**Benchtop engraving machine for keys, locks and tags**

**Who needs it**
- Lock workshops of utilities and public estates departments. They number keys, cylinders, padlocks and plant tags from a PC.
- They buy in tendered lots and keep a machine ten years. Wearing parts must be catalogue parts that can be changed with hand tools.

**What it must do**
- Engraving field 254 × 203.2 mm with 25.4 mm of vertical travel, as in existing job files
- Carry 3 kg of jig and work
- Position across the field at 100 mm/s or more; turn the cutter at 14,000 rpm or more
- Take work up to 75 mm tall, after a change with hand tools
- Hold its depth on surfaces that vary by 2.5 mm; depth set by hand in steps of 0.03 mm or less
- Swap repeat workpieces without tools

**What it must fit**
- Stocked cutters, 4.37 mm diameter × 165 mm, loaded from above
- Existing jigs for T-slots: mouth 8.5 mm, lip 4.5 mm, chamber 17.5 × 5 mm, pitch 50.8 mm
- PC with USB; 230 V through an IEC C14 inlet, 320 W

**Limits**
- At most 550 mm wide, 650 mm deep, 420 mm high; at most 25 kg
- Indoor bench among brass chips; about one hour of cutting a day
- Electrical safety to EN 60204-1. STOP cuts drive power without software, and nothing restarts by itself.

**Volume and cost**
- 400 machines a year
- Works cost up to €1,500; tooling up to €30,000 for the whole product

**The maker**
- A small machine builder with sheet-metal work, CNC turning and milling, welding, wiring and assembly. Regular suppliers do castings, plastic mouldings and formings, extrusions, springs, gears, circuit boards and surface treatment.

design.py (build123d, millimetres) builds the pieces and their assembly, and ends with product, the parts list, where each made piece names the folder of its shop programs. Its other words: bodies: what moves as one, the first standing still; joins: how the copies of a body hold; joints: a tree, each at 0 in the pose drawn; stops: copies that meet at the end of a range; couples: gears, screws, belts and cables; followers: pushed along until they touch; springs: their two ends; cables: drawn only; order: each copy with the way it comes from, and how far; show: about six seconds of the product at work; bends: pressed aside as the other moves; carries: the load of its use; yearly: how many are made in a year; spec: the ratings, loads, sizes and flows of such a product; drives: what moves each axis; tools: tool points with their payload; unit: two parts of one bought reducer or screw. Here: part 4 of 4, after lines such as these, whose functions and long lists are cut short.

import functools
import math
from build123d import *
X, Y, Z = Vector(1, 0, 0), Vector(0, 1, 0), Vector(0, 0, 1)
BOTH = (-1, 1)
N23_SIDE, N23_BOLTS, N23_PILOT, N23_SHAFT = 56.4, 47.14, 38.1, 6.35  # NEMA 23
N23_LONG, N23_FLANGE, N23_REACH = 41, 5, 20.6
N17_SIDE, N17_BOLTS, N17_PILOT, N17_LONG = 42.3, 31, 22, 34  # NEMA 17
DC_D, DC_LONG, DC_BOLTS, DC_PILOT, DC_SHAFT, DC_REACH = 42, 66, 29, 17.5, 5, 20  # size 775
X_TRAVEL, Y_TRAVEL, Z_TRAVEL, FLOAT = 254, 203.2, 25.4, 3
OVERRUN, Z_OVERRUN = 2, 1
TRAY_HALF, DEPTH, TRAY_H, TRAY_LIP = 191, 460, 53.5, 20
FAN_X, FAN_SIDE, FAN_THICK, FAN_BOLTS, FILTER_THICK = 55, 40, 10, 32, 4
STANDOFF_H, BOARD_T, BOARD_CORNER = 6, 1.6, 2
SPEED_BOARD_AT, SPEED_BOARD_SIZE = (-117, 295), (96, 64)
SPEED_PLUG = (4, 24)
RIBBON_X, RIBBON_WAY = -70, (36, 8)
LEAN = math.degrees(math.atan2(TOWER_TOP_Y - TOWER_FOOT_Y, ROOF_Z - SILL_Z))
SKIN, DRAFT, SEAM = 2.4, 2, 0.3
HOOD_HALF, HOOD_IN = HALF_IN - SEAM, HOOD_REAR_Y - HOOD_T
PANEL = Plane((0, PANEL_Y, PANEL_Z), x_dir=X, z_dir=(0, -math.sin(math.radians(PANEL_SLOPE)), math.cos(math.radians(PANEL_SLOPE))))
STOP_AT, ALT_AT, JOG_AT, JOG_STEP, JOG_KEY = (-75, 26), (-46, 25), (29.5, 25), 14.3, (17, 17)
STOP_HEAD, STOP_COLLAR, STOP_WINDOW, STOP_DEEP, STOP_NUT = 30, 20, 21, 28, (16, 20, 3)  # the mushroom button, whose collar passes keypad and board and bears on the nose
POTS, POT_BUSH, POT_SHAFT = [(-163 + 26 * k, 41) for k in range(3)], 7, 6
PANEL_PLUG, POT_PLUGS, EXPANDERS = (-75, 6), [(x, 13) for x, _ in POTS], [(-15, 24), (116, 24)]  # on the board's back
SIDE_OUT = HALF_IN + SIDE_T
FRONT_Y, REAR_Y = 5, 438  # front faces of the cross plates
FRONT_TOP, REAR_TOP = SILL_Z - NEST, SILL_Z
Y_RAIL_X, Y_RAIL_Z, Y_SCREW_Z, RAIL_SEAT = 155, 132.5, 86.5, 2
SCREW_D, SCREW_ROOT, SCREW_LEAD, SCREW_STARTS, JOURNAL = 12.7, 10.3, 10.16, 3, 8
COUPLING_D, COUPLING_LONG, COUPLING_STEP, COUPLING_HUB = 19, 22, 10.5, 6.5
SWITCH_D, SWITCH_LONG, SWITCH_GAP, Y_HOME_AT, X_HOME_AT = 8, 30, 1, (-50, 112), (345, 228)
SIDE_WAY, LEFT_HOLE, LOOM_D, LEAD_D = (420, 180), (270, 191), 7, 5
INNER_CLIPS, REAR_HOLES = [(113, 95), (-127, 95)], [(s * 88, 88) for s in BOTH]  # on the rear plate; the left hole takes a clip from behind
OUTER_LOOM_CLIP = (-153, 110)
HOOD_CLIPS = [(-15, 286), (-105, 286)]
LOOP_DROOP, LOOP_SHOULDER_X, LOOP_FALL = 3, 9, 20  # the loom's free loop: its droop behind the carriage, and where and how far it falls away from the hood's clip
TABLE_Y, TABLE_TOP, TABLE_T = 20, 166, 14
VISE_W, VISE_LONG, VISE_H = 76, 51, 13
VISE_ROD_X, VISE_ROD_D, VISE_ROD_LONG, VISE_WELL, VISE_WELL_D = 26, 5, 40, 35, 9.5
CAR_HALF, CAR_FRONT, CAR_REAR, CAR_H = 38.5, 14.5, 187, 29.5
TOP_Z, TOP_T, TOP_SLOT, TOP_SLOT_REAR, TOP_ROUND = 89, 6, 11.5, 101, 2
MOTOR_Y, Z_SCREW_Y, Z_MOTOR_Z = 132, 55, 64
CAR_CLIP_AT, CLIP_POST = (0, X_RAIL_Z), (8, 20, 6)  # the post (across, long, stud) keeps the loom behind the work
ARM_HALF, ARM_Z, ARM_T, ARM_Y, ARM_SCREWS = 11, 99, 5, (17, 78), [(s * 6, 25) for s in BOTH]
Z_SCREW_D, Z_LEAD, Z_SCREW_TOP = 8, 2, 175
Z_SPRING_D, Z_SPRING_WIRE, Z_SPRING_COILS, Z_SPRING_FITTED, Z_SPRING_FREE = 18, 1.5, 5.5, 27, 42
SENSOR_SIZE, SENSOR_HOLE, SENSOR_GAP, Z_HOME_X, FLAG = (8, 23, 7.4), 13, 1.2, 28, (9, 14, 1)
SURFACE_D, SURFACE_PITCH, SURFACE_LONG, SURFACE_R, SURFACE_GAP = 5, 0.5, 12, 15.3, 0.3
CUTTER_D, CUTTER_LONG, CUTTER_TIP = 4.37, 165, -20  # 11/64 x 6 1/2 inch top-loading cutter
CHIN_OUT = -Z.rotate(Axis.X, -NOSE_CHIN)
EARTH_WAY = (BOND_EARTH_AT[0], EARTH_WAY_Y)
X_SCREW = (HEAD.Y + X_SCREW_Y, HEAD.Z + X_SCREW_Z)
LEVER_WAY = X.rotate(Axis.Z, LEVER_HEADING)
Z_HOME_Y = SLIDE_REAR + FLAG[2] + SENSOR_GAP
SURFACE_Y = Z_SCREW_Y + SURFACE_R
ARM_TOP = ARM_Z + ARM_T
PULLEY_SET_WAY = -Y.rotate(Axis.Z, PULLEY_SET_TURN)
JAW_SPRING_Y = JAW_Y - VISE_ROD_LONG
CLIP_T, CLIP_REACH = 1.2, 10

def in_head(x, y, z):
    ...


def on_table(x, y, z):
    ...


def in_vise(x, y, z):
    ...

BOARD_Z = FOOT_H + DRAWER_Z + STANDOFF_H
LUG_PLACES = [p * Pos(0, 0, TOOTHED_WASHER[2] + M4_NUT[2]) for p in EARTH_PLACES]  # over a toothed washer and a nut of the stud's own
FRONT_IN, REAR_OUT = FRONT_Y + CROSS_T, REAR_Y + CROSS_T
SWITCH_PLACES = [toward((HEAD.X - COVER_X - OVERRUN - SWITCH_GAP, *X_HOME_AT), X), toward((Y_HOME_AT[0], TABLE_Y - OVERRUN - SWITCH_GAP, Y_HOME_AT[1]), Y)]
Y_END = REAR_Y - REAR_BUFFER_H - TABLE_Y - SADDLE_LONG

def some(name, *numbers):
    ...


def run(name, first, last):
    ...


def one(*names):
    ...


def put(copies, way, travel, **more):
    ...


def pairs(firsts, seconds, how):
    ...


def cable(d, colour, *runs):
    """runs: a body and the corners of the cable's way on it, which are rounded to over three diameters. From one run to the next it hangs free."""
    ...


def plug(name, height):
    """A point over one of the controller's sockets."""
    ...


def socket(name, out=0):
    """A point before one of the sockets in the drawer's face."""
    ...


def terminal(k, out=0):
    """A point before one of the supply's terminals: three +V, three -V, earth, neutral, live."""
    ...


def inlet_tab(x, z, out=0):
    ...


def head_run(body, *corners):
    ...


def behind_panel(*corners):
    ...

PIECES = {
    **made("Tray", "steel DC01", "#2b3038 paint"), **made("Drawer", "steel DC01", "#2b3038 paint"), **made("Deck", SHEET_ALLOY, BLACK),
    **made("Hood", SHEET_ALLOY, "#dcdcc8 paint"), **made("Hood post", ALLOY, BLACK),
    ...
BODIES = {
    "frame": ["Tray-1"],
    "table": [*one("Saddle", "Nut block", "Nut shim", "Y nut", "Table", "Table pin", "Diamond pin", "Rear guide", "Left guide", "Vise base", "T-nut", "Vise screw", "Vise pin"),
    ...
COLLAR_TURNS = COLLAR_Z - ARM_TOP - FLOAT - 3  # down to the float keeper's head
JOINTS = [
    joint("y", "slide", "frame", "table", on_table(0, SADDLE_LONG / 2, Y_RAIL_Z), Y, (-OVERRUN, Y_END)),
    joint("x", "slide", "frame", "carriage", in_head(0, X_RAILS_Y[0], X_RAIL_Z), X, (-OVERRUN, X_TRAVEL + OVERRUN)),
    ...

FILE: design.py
# The screws and nuts of carriage, slide and saddle, and the set screws of pulleys and Z knob, go in with medium threadlocker.
JOINS = [
    *pairs(run("Foot", 1, 4), ["Tray-1"], "glue"), *pairs(run("Tray nut", 1, 6) + run("Wall nut", 1, 4) + run("Earth stud", 1, 2), ["Tray-1"], "press"), ["Earth stud-3", "Deck-1", "press"],
    *pairs(run("Drawer glide", 1, 2), ["Drawer-1"], "glue"), *pairs(run("Standoff", 1, 10), ["Drawer-1"], "press"), *pairs(run("Saddle nut", 1, 4) + run("Block stud", 1, 8), ["Saddle-1"], "press"),
    *pairs(run("Clip stud", 1, 2), ["Hood-1"], "press"), *pairs(run("Hood pin", 1, 2), one("Left plate", "Right plate"), "press"),
    ["Edge grommet-1", "Deck-1", "snap"], *pairs(run("Side grommet", 1, 2), one("Left plate", "Right plate"), "snap"),
    *pairs(run("Frame pin", 1, 4), one("Front plate", "Rear plate") * 2, "press"), *pairs(one("Table pin", "Diamond pin"), run("Saddle bar", 1, 2), "press"),
    *pairs(run("Y bushing", 1, 4), run("Bushing block", 1, 4), "press"), *pairs(run("X bushing", 1, 4), ["Carriage base-1"], "press"), *pairs(run("Z bushing", 1, 2), ["Slide-1"], "press"),
    *pairs(one("X leadscrew", "Y leadscrew") + run("Stepper rotor", 1, 2), run("Coupling", 1, 2) * 2, "clamp"),
    ["Spindle bearing inner-1", "Spindle shaft-1", "press"], ["Spindle bearing inner-2", "Spindle shaft-1", "glue"], ["Spindle housing-1", "Spindle block-1", "clamp"],
    ["Z nut-1", "Z sleeve-1", "glue"], ["Home flag-1", "Slide-1", "glue"], ["Vise lever-1", "Vise cam-1", "glue"], ["Vise pin-1", "Vise base-1", "press"], ["Jaw plunger-1", "Vise jaw-1", "press"],
    *pairs(one("Panel board", "Key spacer", "Keypad", "Badge"), one("Nose", "Panel board", "Key spacer", "Keypad"), "glue"), ["Hood label-1", "Hood-1", "glue"],
    *pairs(run("Speed knob", 1, 3), run("Potentiometer shaft", 1, 3), "press"),
]

OUT = PANEL.z_dir
ORDER = [
    put("Tray-1", Z, 60), *({"put": run("Tray nut", k, k + 2), "path": [[0, 0, -3], [-20 * s, 0, 0], [0, 0, 20]]} for k, s in zip((1, 4), BOTH)),
    put(run("Wall nut", 1, 4), -Y, 10), put(run("Earth stud", 1, 2), -Z, 20), put(run("Foot", 1, 4), -Z, 5),
    *(put(run(name, 1, 2), Z, 60) for name in ("Earth washer", "Earth stud nut", "Earth lug", "Earth nut")), put("Power supply-1", Z, 60), put(run("Supply screw", 1, 4), -Z, 10),
    put("Mains inlet-1", Y, 35), put(run("Inlet screw", 1, 2), Y, 12), put(one("Fan", "Fan rotor"), Z, 60), put("Fan filter-1", Y, 10), put(run("Fan screw", 1, 4), Y, 25), put(run("Fan nut", 1, 4), -Y, 10),

    {"group": "shaft", "steps": [put("Spindle shaft-1", Z, 10), put(one("Spindle bearing", "Spindle bearing inner"), Z, 110), put("Spindle spacer-1", Z, 105)]},
    {"group": "spindle", "steps": [
        put("Spindle housing-1", Z, 10), put("@shaft", -Z, 110), put("Wave spring-1", Z, 35),
        put(["Spindle bearing-2", "Spindle bearing inner-2"], Z, 35), put("Spindle pulley-1", Z, 30), put("Spindle pulley screw-1", PULLEY_SET_WAY, 12),
        put("Micrometer ring-1", -Z, 15), put("Nose cone-1", -Z, 5), put("Retainer ring-1", -Z, 15), put("Pointer-1", -Y, 5), put(run("Pointer screw", 1, 2), -Y, 8)]},
    {"group": "slide", "steps": [put("Slide-1", Z, 10), put(run("Z bushing", 1, 2), Z, 50), put("Home flag-1", Y, 5)]},
    {"group": "lift", "steps": [put("Z sleeve-1", Z, 10), put("Z nut-1", -Z, 20)]},
    {"group": "bracket", "steps": [put("Lift bracket-1", Z, 10), put("Surface sensor-1", Z, 10), put("Sensor nut-1", Z, 10)]},
    {"group": "motors", "steps": [
        put("Top plate-1", Z, 10), put("Proximity sensor-1", -Z, 10), put("Sensor screw-1", -Z, 15), put(one("Spindle motor", "Spindle motor rotor"), -Z, 30), put(run("Spindle motor screw", 1, 2), Z, 25),
        put(run("Z stepper screw", 1, 4), Z, 40), put(run("Motor spacer", 1, 4), -Z, 35), put(one("Z stepper", "Z leadscrew"), -Z, 120)]},
    {"group": "carriage", "steps": [
        put("Carriage base-1", Z, 10), put(run("X bushing", 1, 2), -X, 35), put(run("X bushing", 3, 4), X, 35), put(run("Z rod", 1, 2), Z, 30), put(run("Rod foot screw", 1, 2), -Z, 25),
        put("@slide", Z, 60), put(run("Cheek", 1, 2), Z, 70), put(run("Cheek screw", 1, 4), -Z, 40), put("@motors", Z, 80), put(run("Top plate screw", 1, 4), Z, 90), put(run("Rod top screw", 1, 2), Z, 90),
        put("Motor pulley-1", Z, 70), put("Motor pulley screw-1", X, 40), put("@lift", Z, 85), put("@bracket", Z, 95), put(run("Bracket screw", 1, 2), Z, 100), put("Float keeper-1", Z, 85), put("Pressure spring-1", Z, 75), put("Pressure collar-1", Z, 62),
        put("Z knob-1", Z, 18), put("Z knob screw-1", X, 35), put("@spindle", -Y, 30), put("Spindle block-1", -Y, 20), put(run("Spindle block screw", 1, 4), -Y, 30),
        {"put": ["Belt-1"], "in_place": "wound"},  # an endless belt, stretched over the pulleys
        put("Carriage side-1", -X, 12), put("Carriage cover-1", Z, 185), put(run("Carriage cover screw", 1, 4), -X, 12), put(run("Carriage cover screw", 5, 8), X, 12),
        put("Guard-1", -Y, 40), put(run("Guard screw", 1, 2), -X, 20), put(run("Guard screw", 3, 4), X, 20), put("Clip post-1", Y, 10), put("Loom clip-1", Y, 10), put("Clip screw-4", Y, 15),
        put(one("X leadscrew", "X nut"), -X, 360), put(run("Nut screw", 1, 2), -X, 60), put("Coupling-1", X, 15), put("Coupling screw-1", Z, 15), put(run("X rail", 1, 2), X, 240)]},
    *({"group": f"thrust {k}", "steps": [
        put(f"Bearing housing-{k}", out, 10), put([f"Screw bearing-{2 * k - 1}", f"Screw bearing inner-{2 * k - 1}"], -out, 10), put(f"Bearing spacer-{k}", out, 15),
        put([f"Screw bearing-{2 * k}", f"Screw bearing inner-{2 * k}"], out, 10)]} for k, out in ((1, -X), (2, -Y))),
    *({"group": f"block {k}", "steps": [put(f"Bushing block-{k}", Z, 10), put(f"Y bushing-{k}", -Y, 35)]} for k in (1, 2, 3, 4)),
    {"group": "y drive", "steps": [
        put("Nut block-1", Z, 10), put(one("Y leadscrew", "Y nut"), -Y, 420), put(run("Nut screw", 3, 4), -Y, 135), put("Coupling-2", Y, 15), put("Coupling screw-3", Z, 15)]},
    {"group": "saddle", "steps": [put("Saddle-1", Z, 10), put(run("Saddle nut", 1, 4), -Z, 5), put(run("Block stud", 1, 8), Z, 40)]},
    {"group": "front bar", "steps": [put("Saddle bar-1", Z, 10), put("Table pin-1", Z, 10), put(run("Front buffer", 1, 2), -Y, 10)]},
    {"group": "rear bar", "steps": [put("Saddle bar-2", Z, 10), put("Diamond pin-1", Z, 10), put(run("Rear buffer", 1, 2), Y, 10)]},
    # The table is the bars' jig: they are dowelled and screwed to it first, and only then screwed to the saddle, through oversize holes.
    {"group": "table", "steps": [put("Table-1", Z, 10), put("@front bar", -Z, 15), put("@rear bar", -Z, 15), put(run("Table screw", 1, 4), Z, 30)]},
    {"group": "deck", "steps": [put("Deck-1", Z, 10), put("Earth stud-3", -Z, 20), put("Earth washer-3", Z, 20), put("Earth stud nut-3", Z, 20)]},
    {"group": "frame", "steps": [
        put("Front plate-1", Z, 10), put(run("Nose rib", 1, 2), -Y, 10), put(run("Rib screw", 1, 4), Y, 20), put("@thrust 2", -Y, 10), put(run("Housing screw", 4, 6), -Y, 25),
        put(run("Y rail", 1, 2), Y, 10), put(run("Y rail screw", 1, 2), -Y, 35), *(put(f"@block {k}", Y, 425) for k in (1, 3, 2, 4)), put("@y drive", Y, 35), put("Lock nut-2", -Y, 15),
        put("Rear plate-1", Y, 10), put(run("Y rail screw", 3, 4), Y, 20), put(["Stepper-2", "Stepper rotor-2"], Y, 25), put(run("Stepper screw", 5, 8), Y, 50), put("Coupling screw-4", Z, 70),
        put(run("Lead clip", 1, 2), -Y, 10), put(run("Clip screw", 1, 2), -Y, 12), put(["Lead clip-3", "Loom clip-4"], Y, 10), put(some("Clip screw", 3, 5), Y, 12),
        # The saddle is tightened to blocks and nut block where the rails and the screw hold them.
        put("@saddle", Z, 55), put(run("Block washer", 1, 8), -Z, 10), put(run("Block nut", 1, 8), -Z, 10),
        {"put": ["Nut shim-1"], "path": [[0, 25, 0], [60, 0, 0], [0, 0, -50]]}, put(run("Nut block screw", 1, 2), Z, 70), put("@table", Z, 60), put(run("Bar screw", 1, 8), -Z, 15),
        put("Home switch-2", -Y, 35), put("Switch nut-2", -Y, 22),
        put(run("Frame pin", 1, 2), -X, 10), put(run("Frame pin", 3, 4), X, 10), put("Left plate-1", -X, 10), put(run("Frame screw", 1, 4), -X, 20),
        put("X buffer-1", X, 10), put("Side grommet-1", X, 12), put("@carriage", X, 30), put(run("X rail screw", 1, 2), -X, 20),
        put("Right plate-1", X, 10), put(run("Frame screw", 5, 8), X, 20), put(run("X rail screw", 3, 4), X, 20), put("X buffer-2", -X, 10), put("Side grommet-2", -X, 12),
        put("@thrust 1", -X, 30), put(run("Housing screw", 1, 3), -X, 25), put("Lock nut-1", -X, 15),
        put(one("Stepper", "Stepper rotor"), X, 25), put(run("Stepper screw", 1, 4), X, 50), put("Coupling screw-2", Z, 110), put("Home switch-1", -X, 35), put("Switch nut-1", -X, 12),
        put("Hood pin-1", -X, 15), put("Hood pin-2", X, 15), put(run("Hood post", 1, 2), Y, 20), put(run("Post screw", 1, 2), -X, 15), put(run("Post screw", 3, 4), X, 15),
        put("@deck", -Z, 10), put(run("Stay screw", 1, 6), -Z, 15)]},
    put("@frame", Z, 20), put(run("Deck screw", 1, 6), Z, 12), put("Edge grommet-1", Z, 8), put("Earth lug-3", Z, 20), put("Earth nut-3", Z, 20),
    {"group": "drawer", "steps": [
        put("Drawer-1", Z, 10), put(run("Standoff", 1, 10), -Z, 10), put(run("Drawer glide", 1, 2), -Z, 5),
        {"put": ["Controller board-1"], "path": [[0, 0, 1], [0, -4, 0], [0, 0, 60]]}, put("Speed board-1", Z, 60), put(run("Board screw", 1, 10), Z, 60)]},
    # The supply, fan, panel, STOP and Y home leads are plugged in with the drawer half out; all others go into its face, once it is home.
    {"put": ["@drawer"], "path": [[0, 165, 0], [0, 0, 6], [0, 60, 0]]}, put(run("Drawer screw", 1, 2), Y, 10),

    {"group": "vise", "steps": [
        put("Vise base-1", Z, 10), put("Vise pin-1", Z, 20), put("Vise cam-1", Z, 20), put("Vise lever-1", LEVER_WAY, 15), put("Jaw plunger-1", Y, 20), put("Vise jaw-1", Y, 12),
        put(run("Jaw spring", 1, 2), -Y, 40), put(run("Jaw rod", 1, 2), -Y, 70), put("T-nut-1", -Z, 10), put("Vise screw-1", Z, 25)]},
    put(run("Wing plate", 1, 2), Z, 20), put(run("Thumb screw", 1, 4), Z, 15),
    put("Rear guide-1", Y, 5), put(run("Guide screw", 4, 6), Y, 20), put("Left guide-1", -X, 5), put(run("Guide screw", 1, 3), -X, 20), put("@vise", -Y, 125),

    {"group": "hood", "steps": [
        put("Hood-1", Z, 10), put(run("Clip stud", 1, 2), Y, 15), put(run("Loom clip", 2, 3), -Y, 15), put(run("Clip nut", 1, 2), -Y, 12), put("Hood label-1", Z, 5)]},
    put("Left cover-1", -X, 60), put(run("Cover screw", 1, 7), -X, 20), put("Right cover-1", X, 60), put(run("Cover screw", 8, 14), X, 20),
    {"put": ["@hood"], "path": [[0, 30, 0], [0, 0, 130]]}, put(run("Hood screw", 1, 4), Y, 15),
    {"group": "panel", "steps": [
        put("Nose-1", -Y, 10), put("Panel board-1", OUT, 15), put("Key spacer-1", OUT, 5), put("Keypad-1", OUT, 5), put("Badge-1", OUT, 5),
        put("Stop button-1", OUT, 35), put("Stop nut-1", -OUT, 35),
        *(put([f"Potentiometer-{k}", f"Potentiometer shaft-{k}"], -OUT, 20) for k in (1, 2, 3)), put(run("Potentiometer nut", 1, 3), OUT, 18), put(run("Speed knob", 1, 3), OUT, 18)]},
    put("@panel", -Y, 70), put(run("Nose screw", 1, 4), CHIN_OUT, 15),
    {"group": "cutter", "steps": [put("Cutter knob-1", Z, 10), put("Cutter-1", Z, 165), put("Cutter screw-1", Y, 10)]}, put("@cutter", Z, 160),
]

MAINS_LUG_END, BOND_LUG_END, DECK_LUG_END = [(p * Pos(0, 16, 2)).position for p in LUG_PLACES]
CLIP_Y, CLIP_Z, OUTER_LEAD = REAR_Y - CLIP_T - LEAD_D / 2, INNER_CLIPS[0][1] - CLIP_REACH, (REAR_OUT + CLIP_T + LEAD_D / 2, REAR_HOLES[0][1] - CLIP_REACH)
HOOD_LOOM, OUTER_LOOM = (HOOD_IN - CLIP_T - LOOM_D / 2, HOOD_CLIPS[0][1] + CLIP_REACH), (OUTER_LOOM_CLIP[0] + CLIP_REACH, REAR_OUT + CLIP_T + LOOM_D / 2)
CAR_LOOM = (CAR_REAR + CLIP_POST[1] + CLIP_T + LOOM_D / 2, CAR_CLIP_AT[1] - CLIP_REACH)
X_LEADS = Vector(SIDE_OUT + 30, *X_SCREW) + Y.rotate(Axis.X, -LEAN) * N23_SIDE / 2
SPEED_SOCKET = Vector(*SPEED_BOARD_AT, BOARD_Z + BOARD_T) + Vector(SPEED_PLUG)
SPLICE_X, SPLICE_Y, LANE_X, TAB_Z, NOTCH_Y, RIBBON_LANE = 10, 172, 24.8, TOP_Z - DC_LONG - 7, 3, RIBBON_X - 6
SURFACE_LEAD = ARM_Z + SURFACE_GAP + SURFACE_LONG - 2
RIBBON_CORES = [1.27 * (k - 5.5) for k in range(12)]
RIBBON_FOLD = [(320, 44), (135, 44), (135, 30), (240, 30), (240, 16), (NOTCH_Y, 16), (NOTCH_Y, 68)]  # each lead inside the tray has 200 of slack for the drawer
UNDER_COUPLING, OVER_PLATE = Y_SCREW_Z - COUPLING_D / 2 - LEAD_D, REAR_TOP + 22

# Mains, 100-240 V 4 A: inlet with fuse and two-pole switch, to the supply; earth to the supply and to a stud of its own in the tray.
# A second lead joins the tray's other stud to the deck's, and is nutted on from outside once the frame stands on the tray.
# +24V, 13.4 A, from the supply: relay coils, the 5 V converter and relay K1; through a 0.2 A resettable fuse each, the fan (0.05 A) and the four sensors (10 mA each).
# VM, 24 V, behind K1 (16 A) and, in series, a MOSFET that charges the capacitors at 2 A. The load is 7.4 A running and 11.6 A at the spindle's limit.
# A latch holds both on. The STOP button opens K1's coil with one contact and clears the latch with the other, by a lead of its own and without the
# processor. A broken ribbon or STOP lead clears it too; that also disables the stepper drivers and the
# spindle's chopper. Only the START key, on a core of its own, sets it again.
# +5V, 0.5 A, from the controller's step-down converter: processor, latch, panel board and potentiometers.
# X and Y steppers (2 A a phase, 1.5 A each from VM): a TMC2226 each, by the "x motor" and "y motor" leads. Z stepper (1.2 A): the third, by the loom.
# A fourth TMC2226 serves the "fourth axis" socket, for the rotary attachment; the "aux" socket has a dry contact for the chip vacuum's switch box.
# Spindle motor (3.5 A rated, 7.2 A at peak torque): the speed board's MOSFET, with soft start, a 7.7 A limit and a 10 A blade fuse, by the "speed"
# cable and two pairs of the loom. It hangs on VM behind diodes. No axis has a brake or an encoder.
# X and Y home switches: processor inputs, by the "x home" and "y home" leads. Z home and surface sensors: processor inputs, by the loom.
# Keys, lamps and the three potentiometers: panel board, by the ribbon. Fan: by the "fan" lead.
# The loom's twelve cores fan out inside the carriage, and are drawn from there on as cables of their own
CABLES = [
    cable(2.4, "brown", ("frame", inlet_tab(14, 6), inlet_tab(14, 6, 14), terminal(8, 20), terminal(8))),
    cable(2.4, "blue", ("frame", inlet_tab(4, 6), inlet_tab(4, 6, 14), terminal(7, 20), terminal(7))),
    cable(2.4, "green", ("frame", inlet_tab(-14, 0), inlet_tab(-14, 0, 14), terminal(6, 20), terminal(6))),
    cable(2.4, "green", ("frame", inlet_tab(-17, -8), inlet_tab(-17, -8, 9), MAINS_LUG_END + Vector(-18, 5, 2), MAINS_LUG_END - X * 6, MAINS_LUG_END)),
    cable(2.4, "green", ("frame", BOND_LUG_END, (*EARTH_WAY, BOND_LUG_END.Z), (*EARTH_WAY, DECK_LUG_END.Z + 3), DECK_LUG_END - X * 8, DECK_LUG_END)),
    *(cable(3.2, colour, ("frame", terminal(k), terminal(k, 23 + 3 * s), (43 - 3 * s, 397 + 3 * s, 30), (43 - 3 * s, 293 + 3 * s, 36), (plug("supply", 0).X + 2.5 * s, 293 + 3 * s, 44),
                          plug("supply", 27) + X * 2.5 * s, plug("supply", 9) + X * 2.5 * s)) for s, k, colour in ((-1, 0, "red"), (1, 3, "black"))),
    *(cable(1.4, colour, ("frame", (FAN_X - FAN_SIDE / 2, DEPTH - 8 + v, 33), (20 - v, DEPTH - 8 + v, 33), (20 - v, 310 + v, 33), (plug("fan", 0).X + v, 310 + v, 36),
                          plug("fan", 19) + X * v, plug("fan", 6) + X * v)) for v, colour in ((-1.25, "red"), (1.25, "black"))),
    cable(6, "grey", ("frame", plug("speed", 9), plug("speed", 30), SPEED_SOCKET + Z * 30, SPEED_SOCKET + Z * 9)),
    *(cable(1.2, "grey" if k else "red", ("frame", plug("panel", 8) + X * u, plug("panel", 24) + X * u, *((RIBBON_LANE + u, *p) for p in RIBBON_FOLD),
                                          *behind_panel((PANEL_PLUG[0] + u, PANEL_PLUG[1], -28), (PANEL_PLUG[0] + u, PANEL_PLUG[1], -8))))
      for k, u in enumerate(RIBBON_CORES)),
    *(cable(1.2, colour, ("frame", *behind_panel((x + 5 * k, s - 15, -SKIN - 2.2), (x + 5 * k, s - 19.5, -SKIN - 2.2), (x + 5 * k, s - 19.5, -18), (u + 2 * k, v, -18), (u + 2 * k, v, -5))))
      for (x, s), (u, v) in zip(POTS, POT_PLUGS) for k, colour in enumerate(("red", "white", "black"), -1)),
    cable(2.5, "black", ("frame", SWITCH_PLACES[1].position - Y * SWITCH_LONG, (Y_HOME_AT[0], -21.5, Y_HOME_AT[1]), (Y_HOME_AT[0], -21.5, 88), (RIBBON_X + 12, NOTCH_Y, 74), (RIBBON_X + 12, NOTCH_Y, 36),
                         (-58, 235, 36), (-40, 235, 36), (-40, 130, 36), (-22, 130, 36), (-22, 290, 40), plug("y home", 24), plug("y home", 6))),
    cable(2.5, "grey", ("frame", *behind_panel((*STOP_AT, -STOP_DEEP), (*STOP_AT, -STOP_DEEP - 12)), (RIBBON_X + 6, NOTCH_Y, 74), (RIBBON_X + 6, NOTCH_Y, 26),
                        (RIBBON_X + 6, 235, 26), (-46, 235, 26), (-46, 130, 26), (-28, 130, 26), (-28, 290, 26), plug("stop", 24), plug("stop", 6))),
    cable(3, "black", ("frame", SWITCH_PLACES[0].position - X * SWITCH_LONG, (-215, *X_HOME_AT), (-215, *SIDE_WAY), (-177, *SIDE_WAY), (-177, 455, 172), (-177, 455, 78), (-165, 472, 45),
                       socket("x home", 18) + Z * 24, socket("x home", 18), socket("x home"))),
    cable(LEAD_D, "black", ("frame", X_LEADS, X_LEADS + Y.rotate(Axis.X, -LEAN) * 40, (216, *SIDE_WAY), (168, *SIDE_WAY), (168, CLIP_Y, 160), (168, CLIP_Y, CLIP_Z),
                            (60, CLIP_Y, CLIP_Z), (16, CLIP_Y, UNDER_COUPLING), (-16, CLIP_Y, UNDER_COUPLING), (-60, CLIP_Y, CLIP_Z), (-168, CLIP_Y, CLIP_Z), (-168, CLIP_Y, OVER_PLATE),
                            (-168, CLIP_Y + 33, OVER_PLATE), (-168, 452, OUTER_LEAD[1]), (-110, *OUTER_LEAD), (-66, *OUTER_LEAD), socket("x motor", 26) + Z * 40, socket("x motor", 26), socket("x motor"))),
    cable(LEAD_D, "black", ("frame", (-N23_SIDE / 2, REAR_OUT + N23_LONG - 7, Y_SCREW_Z), socket("y motor", 26) + Z * 66, socket("y motor", 26), socket("y motor"))),
    # The loom is clipped with 260 of free length between carriage and hood. It leaves both clips toward +x, and rolls along as a C above the rear guide.
    cable(LOOM_D, "black", head_run("carriage", (SPLICE_X, SPLICE_Y, 62), (-30, CAR_LOOM[0], 56), (-30, *CAR_LOOM), (12, *CAR_LOOM), (24, CAR_LOOM[0], CAR_LOOM[1] - LOOP_DROOP)),
          ("frame", (LOOP_SHOULDER_X + LOOP_FALL, HOOD_LOOM[0], HOOD_LOOM[1] - LOOP_FALL), (LOOP_SHOULDER_X, *HOOD_LOOM), (OUTER_LOOM[0], *HOOD_LOOM),
           (*OUTER_LOOM, 170), (*OUTER_LOOM, 90), socket("loom", 34) + Z * 35, socket("loom", 34), socket("loom"))),
    *(cable(2, colour, head_run("carriage", (SPLICE_X + s, SPLICE_Y, 62), (s * 19, 160, 62), (s * 19, 151.5, 45), (s * 19, 151.5, 6), (s * 15.3, MOTOR_Y, 6), (s * 15.3, MOTOR_Y, TAB_Z)))
      for s, colour in zip(BOTH, ("black", "red"))),
    cable(3, "black", head_run("carriage", (SPLICE_X, SPLICE_Y, 60), (LANE_X, 158, 56), (LANE_X, 100, 44), (10, 88, 44), (10, Z_SCREW_Y + N17_SIDE / 2, 44))),
    cable(2, "grey", head_run("carriage", (SPLICE_X, SPLICE_Y, 64), (LANE_X, 158, 70), (LANE_X, 84, 80), (Z_HOME_X, 68, TOP_Z - 4), (Z_HOME_X, Z_HOME_Y + SENSOR_SIZE[1], TOP_Z - 4))),
    cable(2, "grey", head_run("carriage", (SPLICE_X - 2, SPLICE_Y, 60), (-LANE_X, 160, 50), (-LANE_X, 108, 38), (-16, 100, 38)),
          head_run("slide", (0, 90, ARM_Z - 8), (0, 90, SURFACE_LEAD), (0, SURFACE_Y + SURFACE_D / 2, SURFACE_LEAD))),
]

DOWN, UP = ({"z": -5}, 0.2), ({"z": 0}, 0.2)
JOB = [({"x": 165}, 1.3), ({"y": 30}, 0.25), DOWN, ({"y": 110}, 0.65), UP, ({"x": 215}, 0.4), DOWN, ({"y": 30}, 0.65), UP,
       ({"x": 165, "y": 70}, 0.4), DOWN, ({"x": 215}, 0.4), UP, ({"y": 0}, 0.6), ({"x": 0}, 1.7)]

product = {
    "name": "Benchtop three-axis rotary engraver",
    "yearly": 400,
    "pieces": PIECES,
    "bodies": BODIES,
    "joins": JOINS,
    "joints": JOINTS,
    "stops": [
        {"joint": "x", "at": -OVERRUN, "between": ["Carriage side-1", "X buffer-1"]}, {"joint": "x", "at": X_TRAVEL + OVERRUN, "between": ["Carriage cover-1", "X buffer-2"]},
        {"joint": "y", "at": -OVERRUN, "between": ["Front buffer-1", "Front plate-1"]}, {"joint": "y", "at": Y_END, "between": ["Rear buffer-1", "Rear plate-1"]},
        {"joint": "z", "at": -Z_TRAVEL, "between": ["Slide-1", "Carriage base-1"]}, {"joint": "z", "at": Z_OVERRUN, "between": ["Slide-1", "Top plate-1"]},
        {"joint": "float", "at": 0, "between": ["Z sleeve-1", "Lift bracket-1"]}, {"joint": "float", "at": -FLOAT, "between": ["Float keeper-1", "Lift bracket-1"]},
        {"joint": "pressure", "at": -COLLAR_TURNS * 360, "between": ["Pressure collar-1", "Float keeper-1"]},
    ],
    "couples": [
        {"follows": "x screw", "drive": "x", "ratio": -360 / SCREW_LEAD, "between": ["X leadscrew-1", "X nut-1"], "unit": True},
        {"follows": "y screw", "drive": "y", "ratio": -360 / SCREW_LEAD, "between": ["Y leadscrew-1", "Y nut-1"], "unit": True},
        {"follows": "z screw", "drive": "z", "ratio": -360 / Z_LEAD, "between": ["Z leadscrew-1", "Z nut-1"]},  # the screw also turns for the float
        {"follows": "spindle rotor", "drive": "spindle", "between": ["Motor pulley-1", "Spindle pulley-1"], "belt": "Belt-1"},
    ],
    "followers": [{"joint": "vise jaw", "between": ["Jaw plunger-1", "Vise cam-1"], "toward": -1}],
    "bends": [["Pointer-1", "Micrometer ring-1"]],
    "springs": [
        {"copy": "Pressure spring-1", "from": ["slide", list(in_head(0, Z_SCREW_Y, ARM_TOP))], "to": ["collar", list(in_head(0, Z_SCREW_Y, ARM_TOP + Z_SPRING_FITTED))]},
        *({"copy": f"Jaw spring-{k}", "from": ["vise jaw", list(in_vise(s * VISE_ROD_X, JAW_SPRING_Y, VISE_H / 2))], "to": ["table", list(in_vise(s * VISE_ROD_X, VISE_WELL, VISE_H / 2))]} for k, s in enumerate(BOTH, 1)),
    ],
    # X, Y: 0.3 N m at 750 rpm and 0.55 N m at rest, through a 10.16 lead at 60%. Z: 0.15 and 0.28 N m through a 2 lead at 33%.
    # Spindle: 0.086 N m at 7000 rpm and 0.21 N m at the peak, stepped up 66 : 28 by the belt at 90%.
    "drives": [
        {"joint": "x", "by": ["Stepper-1", "Stepper rotor-1"], "rated": 110, "peak": 200, "speed": 127, "brake": False},
        {"joint": "y", "by": ["Stepper-2", "Stepper rotor-2"], "rated": 110, "peak": 200, "speed": 127, "brake": False},
        {"joint": "z", "by": ["Z stepper-1", "Z leadscrew-1"], "rated": 150, "peak": 280, "speed": 25, "brake": False},
        {"joint": "spindle", "by": ["Spindle motor-1", "Spindle motor rotor-1"], "rated": 0.033, "peak": 0.08, "speed": 99000, "brake": False},
    ],
    "tools": [{"on": "Table-1", "at": list(on_table(0, Y_TRAVEL / 2, TABLE_TOP)), "payload_kg": 3}, {"on": "Cutter-1", "at": list(in_head(0, 0, CUTTER_TIP)), "payload_kg": 0.05}],
    "carries": [{"on": ["Table-1"], "newtons": 85}],  # 3 kg of work and the nose's greatest pressure
    "cables": CABLES,
    "order": ORDER,
    "show": [{"move": {**to, "spindle": round(1440 * sum(s for _, s in JOB[:k]))}, "seconds": seconds, "steady": True} for k, (to, seconds) in enumerate(JOB, 1)],
    "spec": {"size": [483, 559, 368], "grams": 20400, "volts": 230, "watts": 320},
}
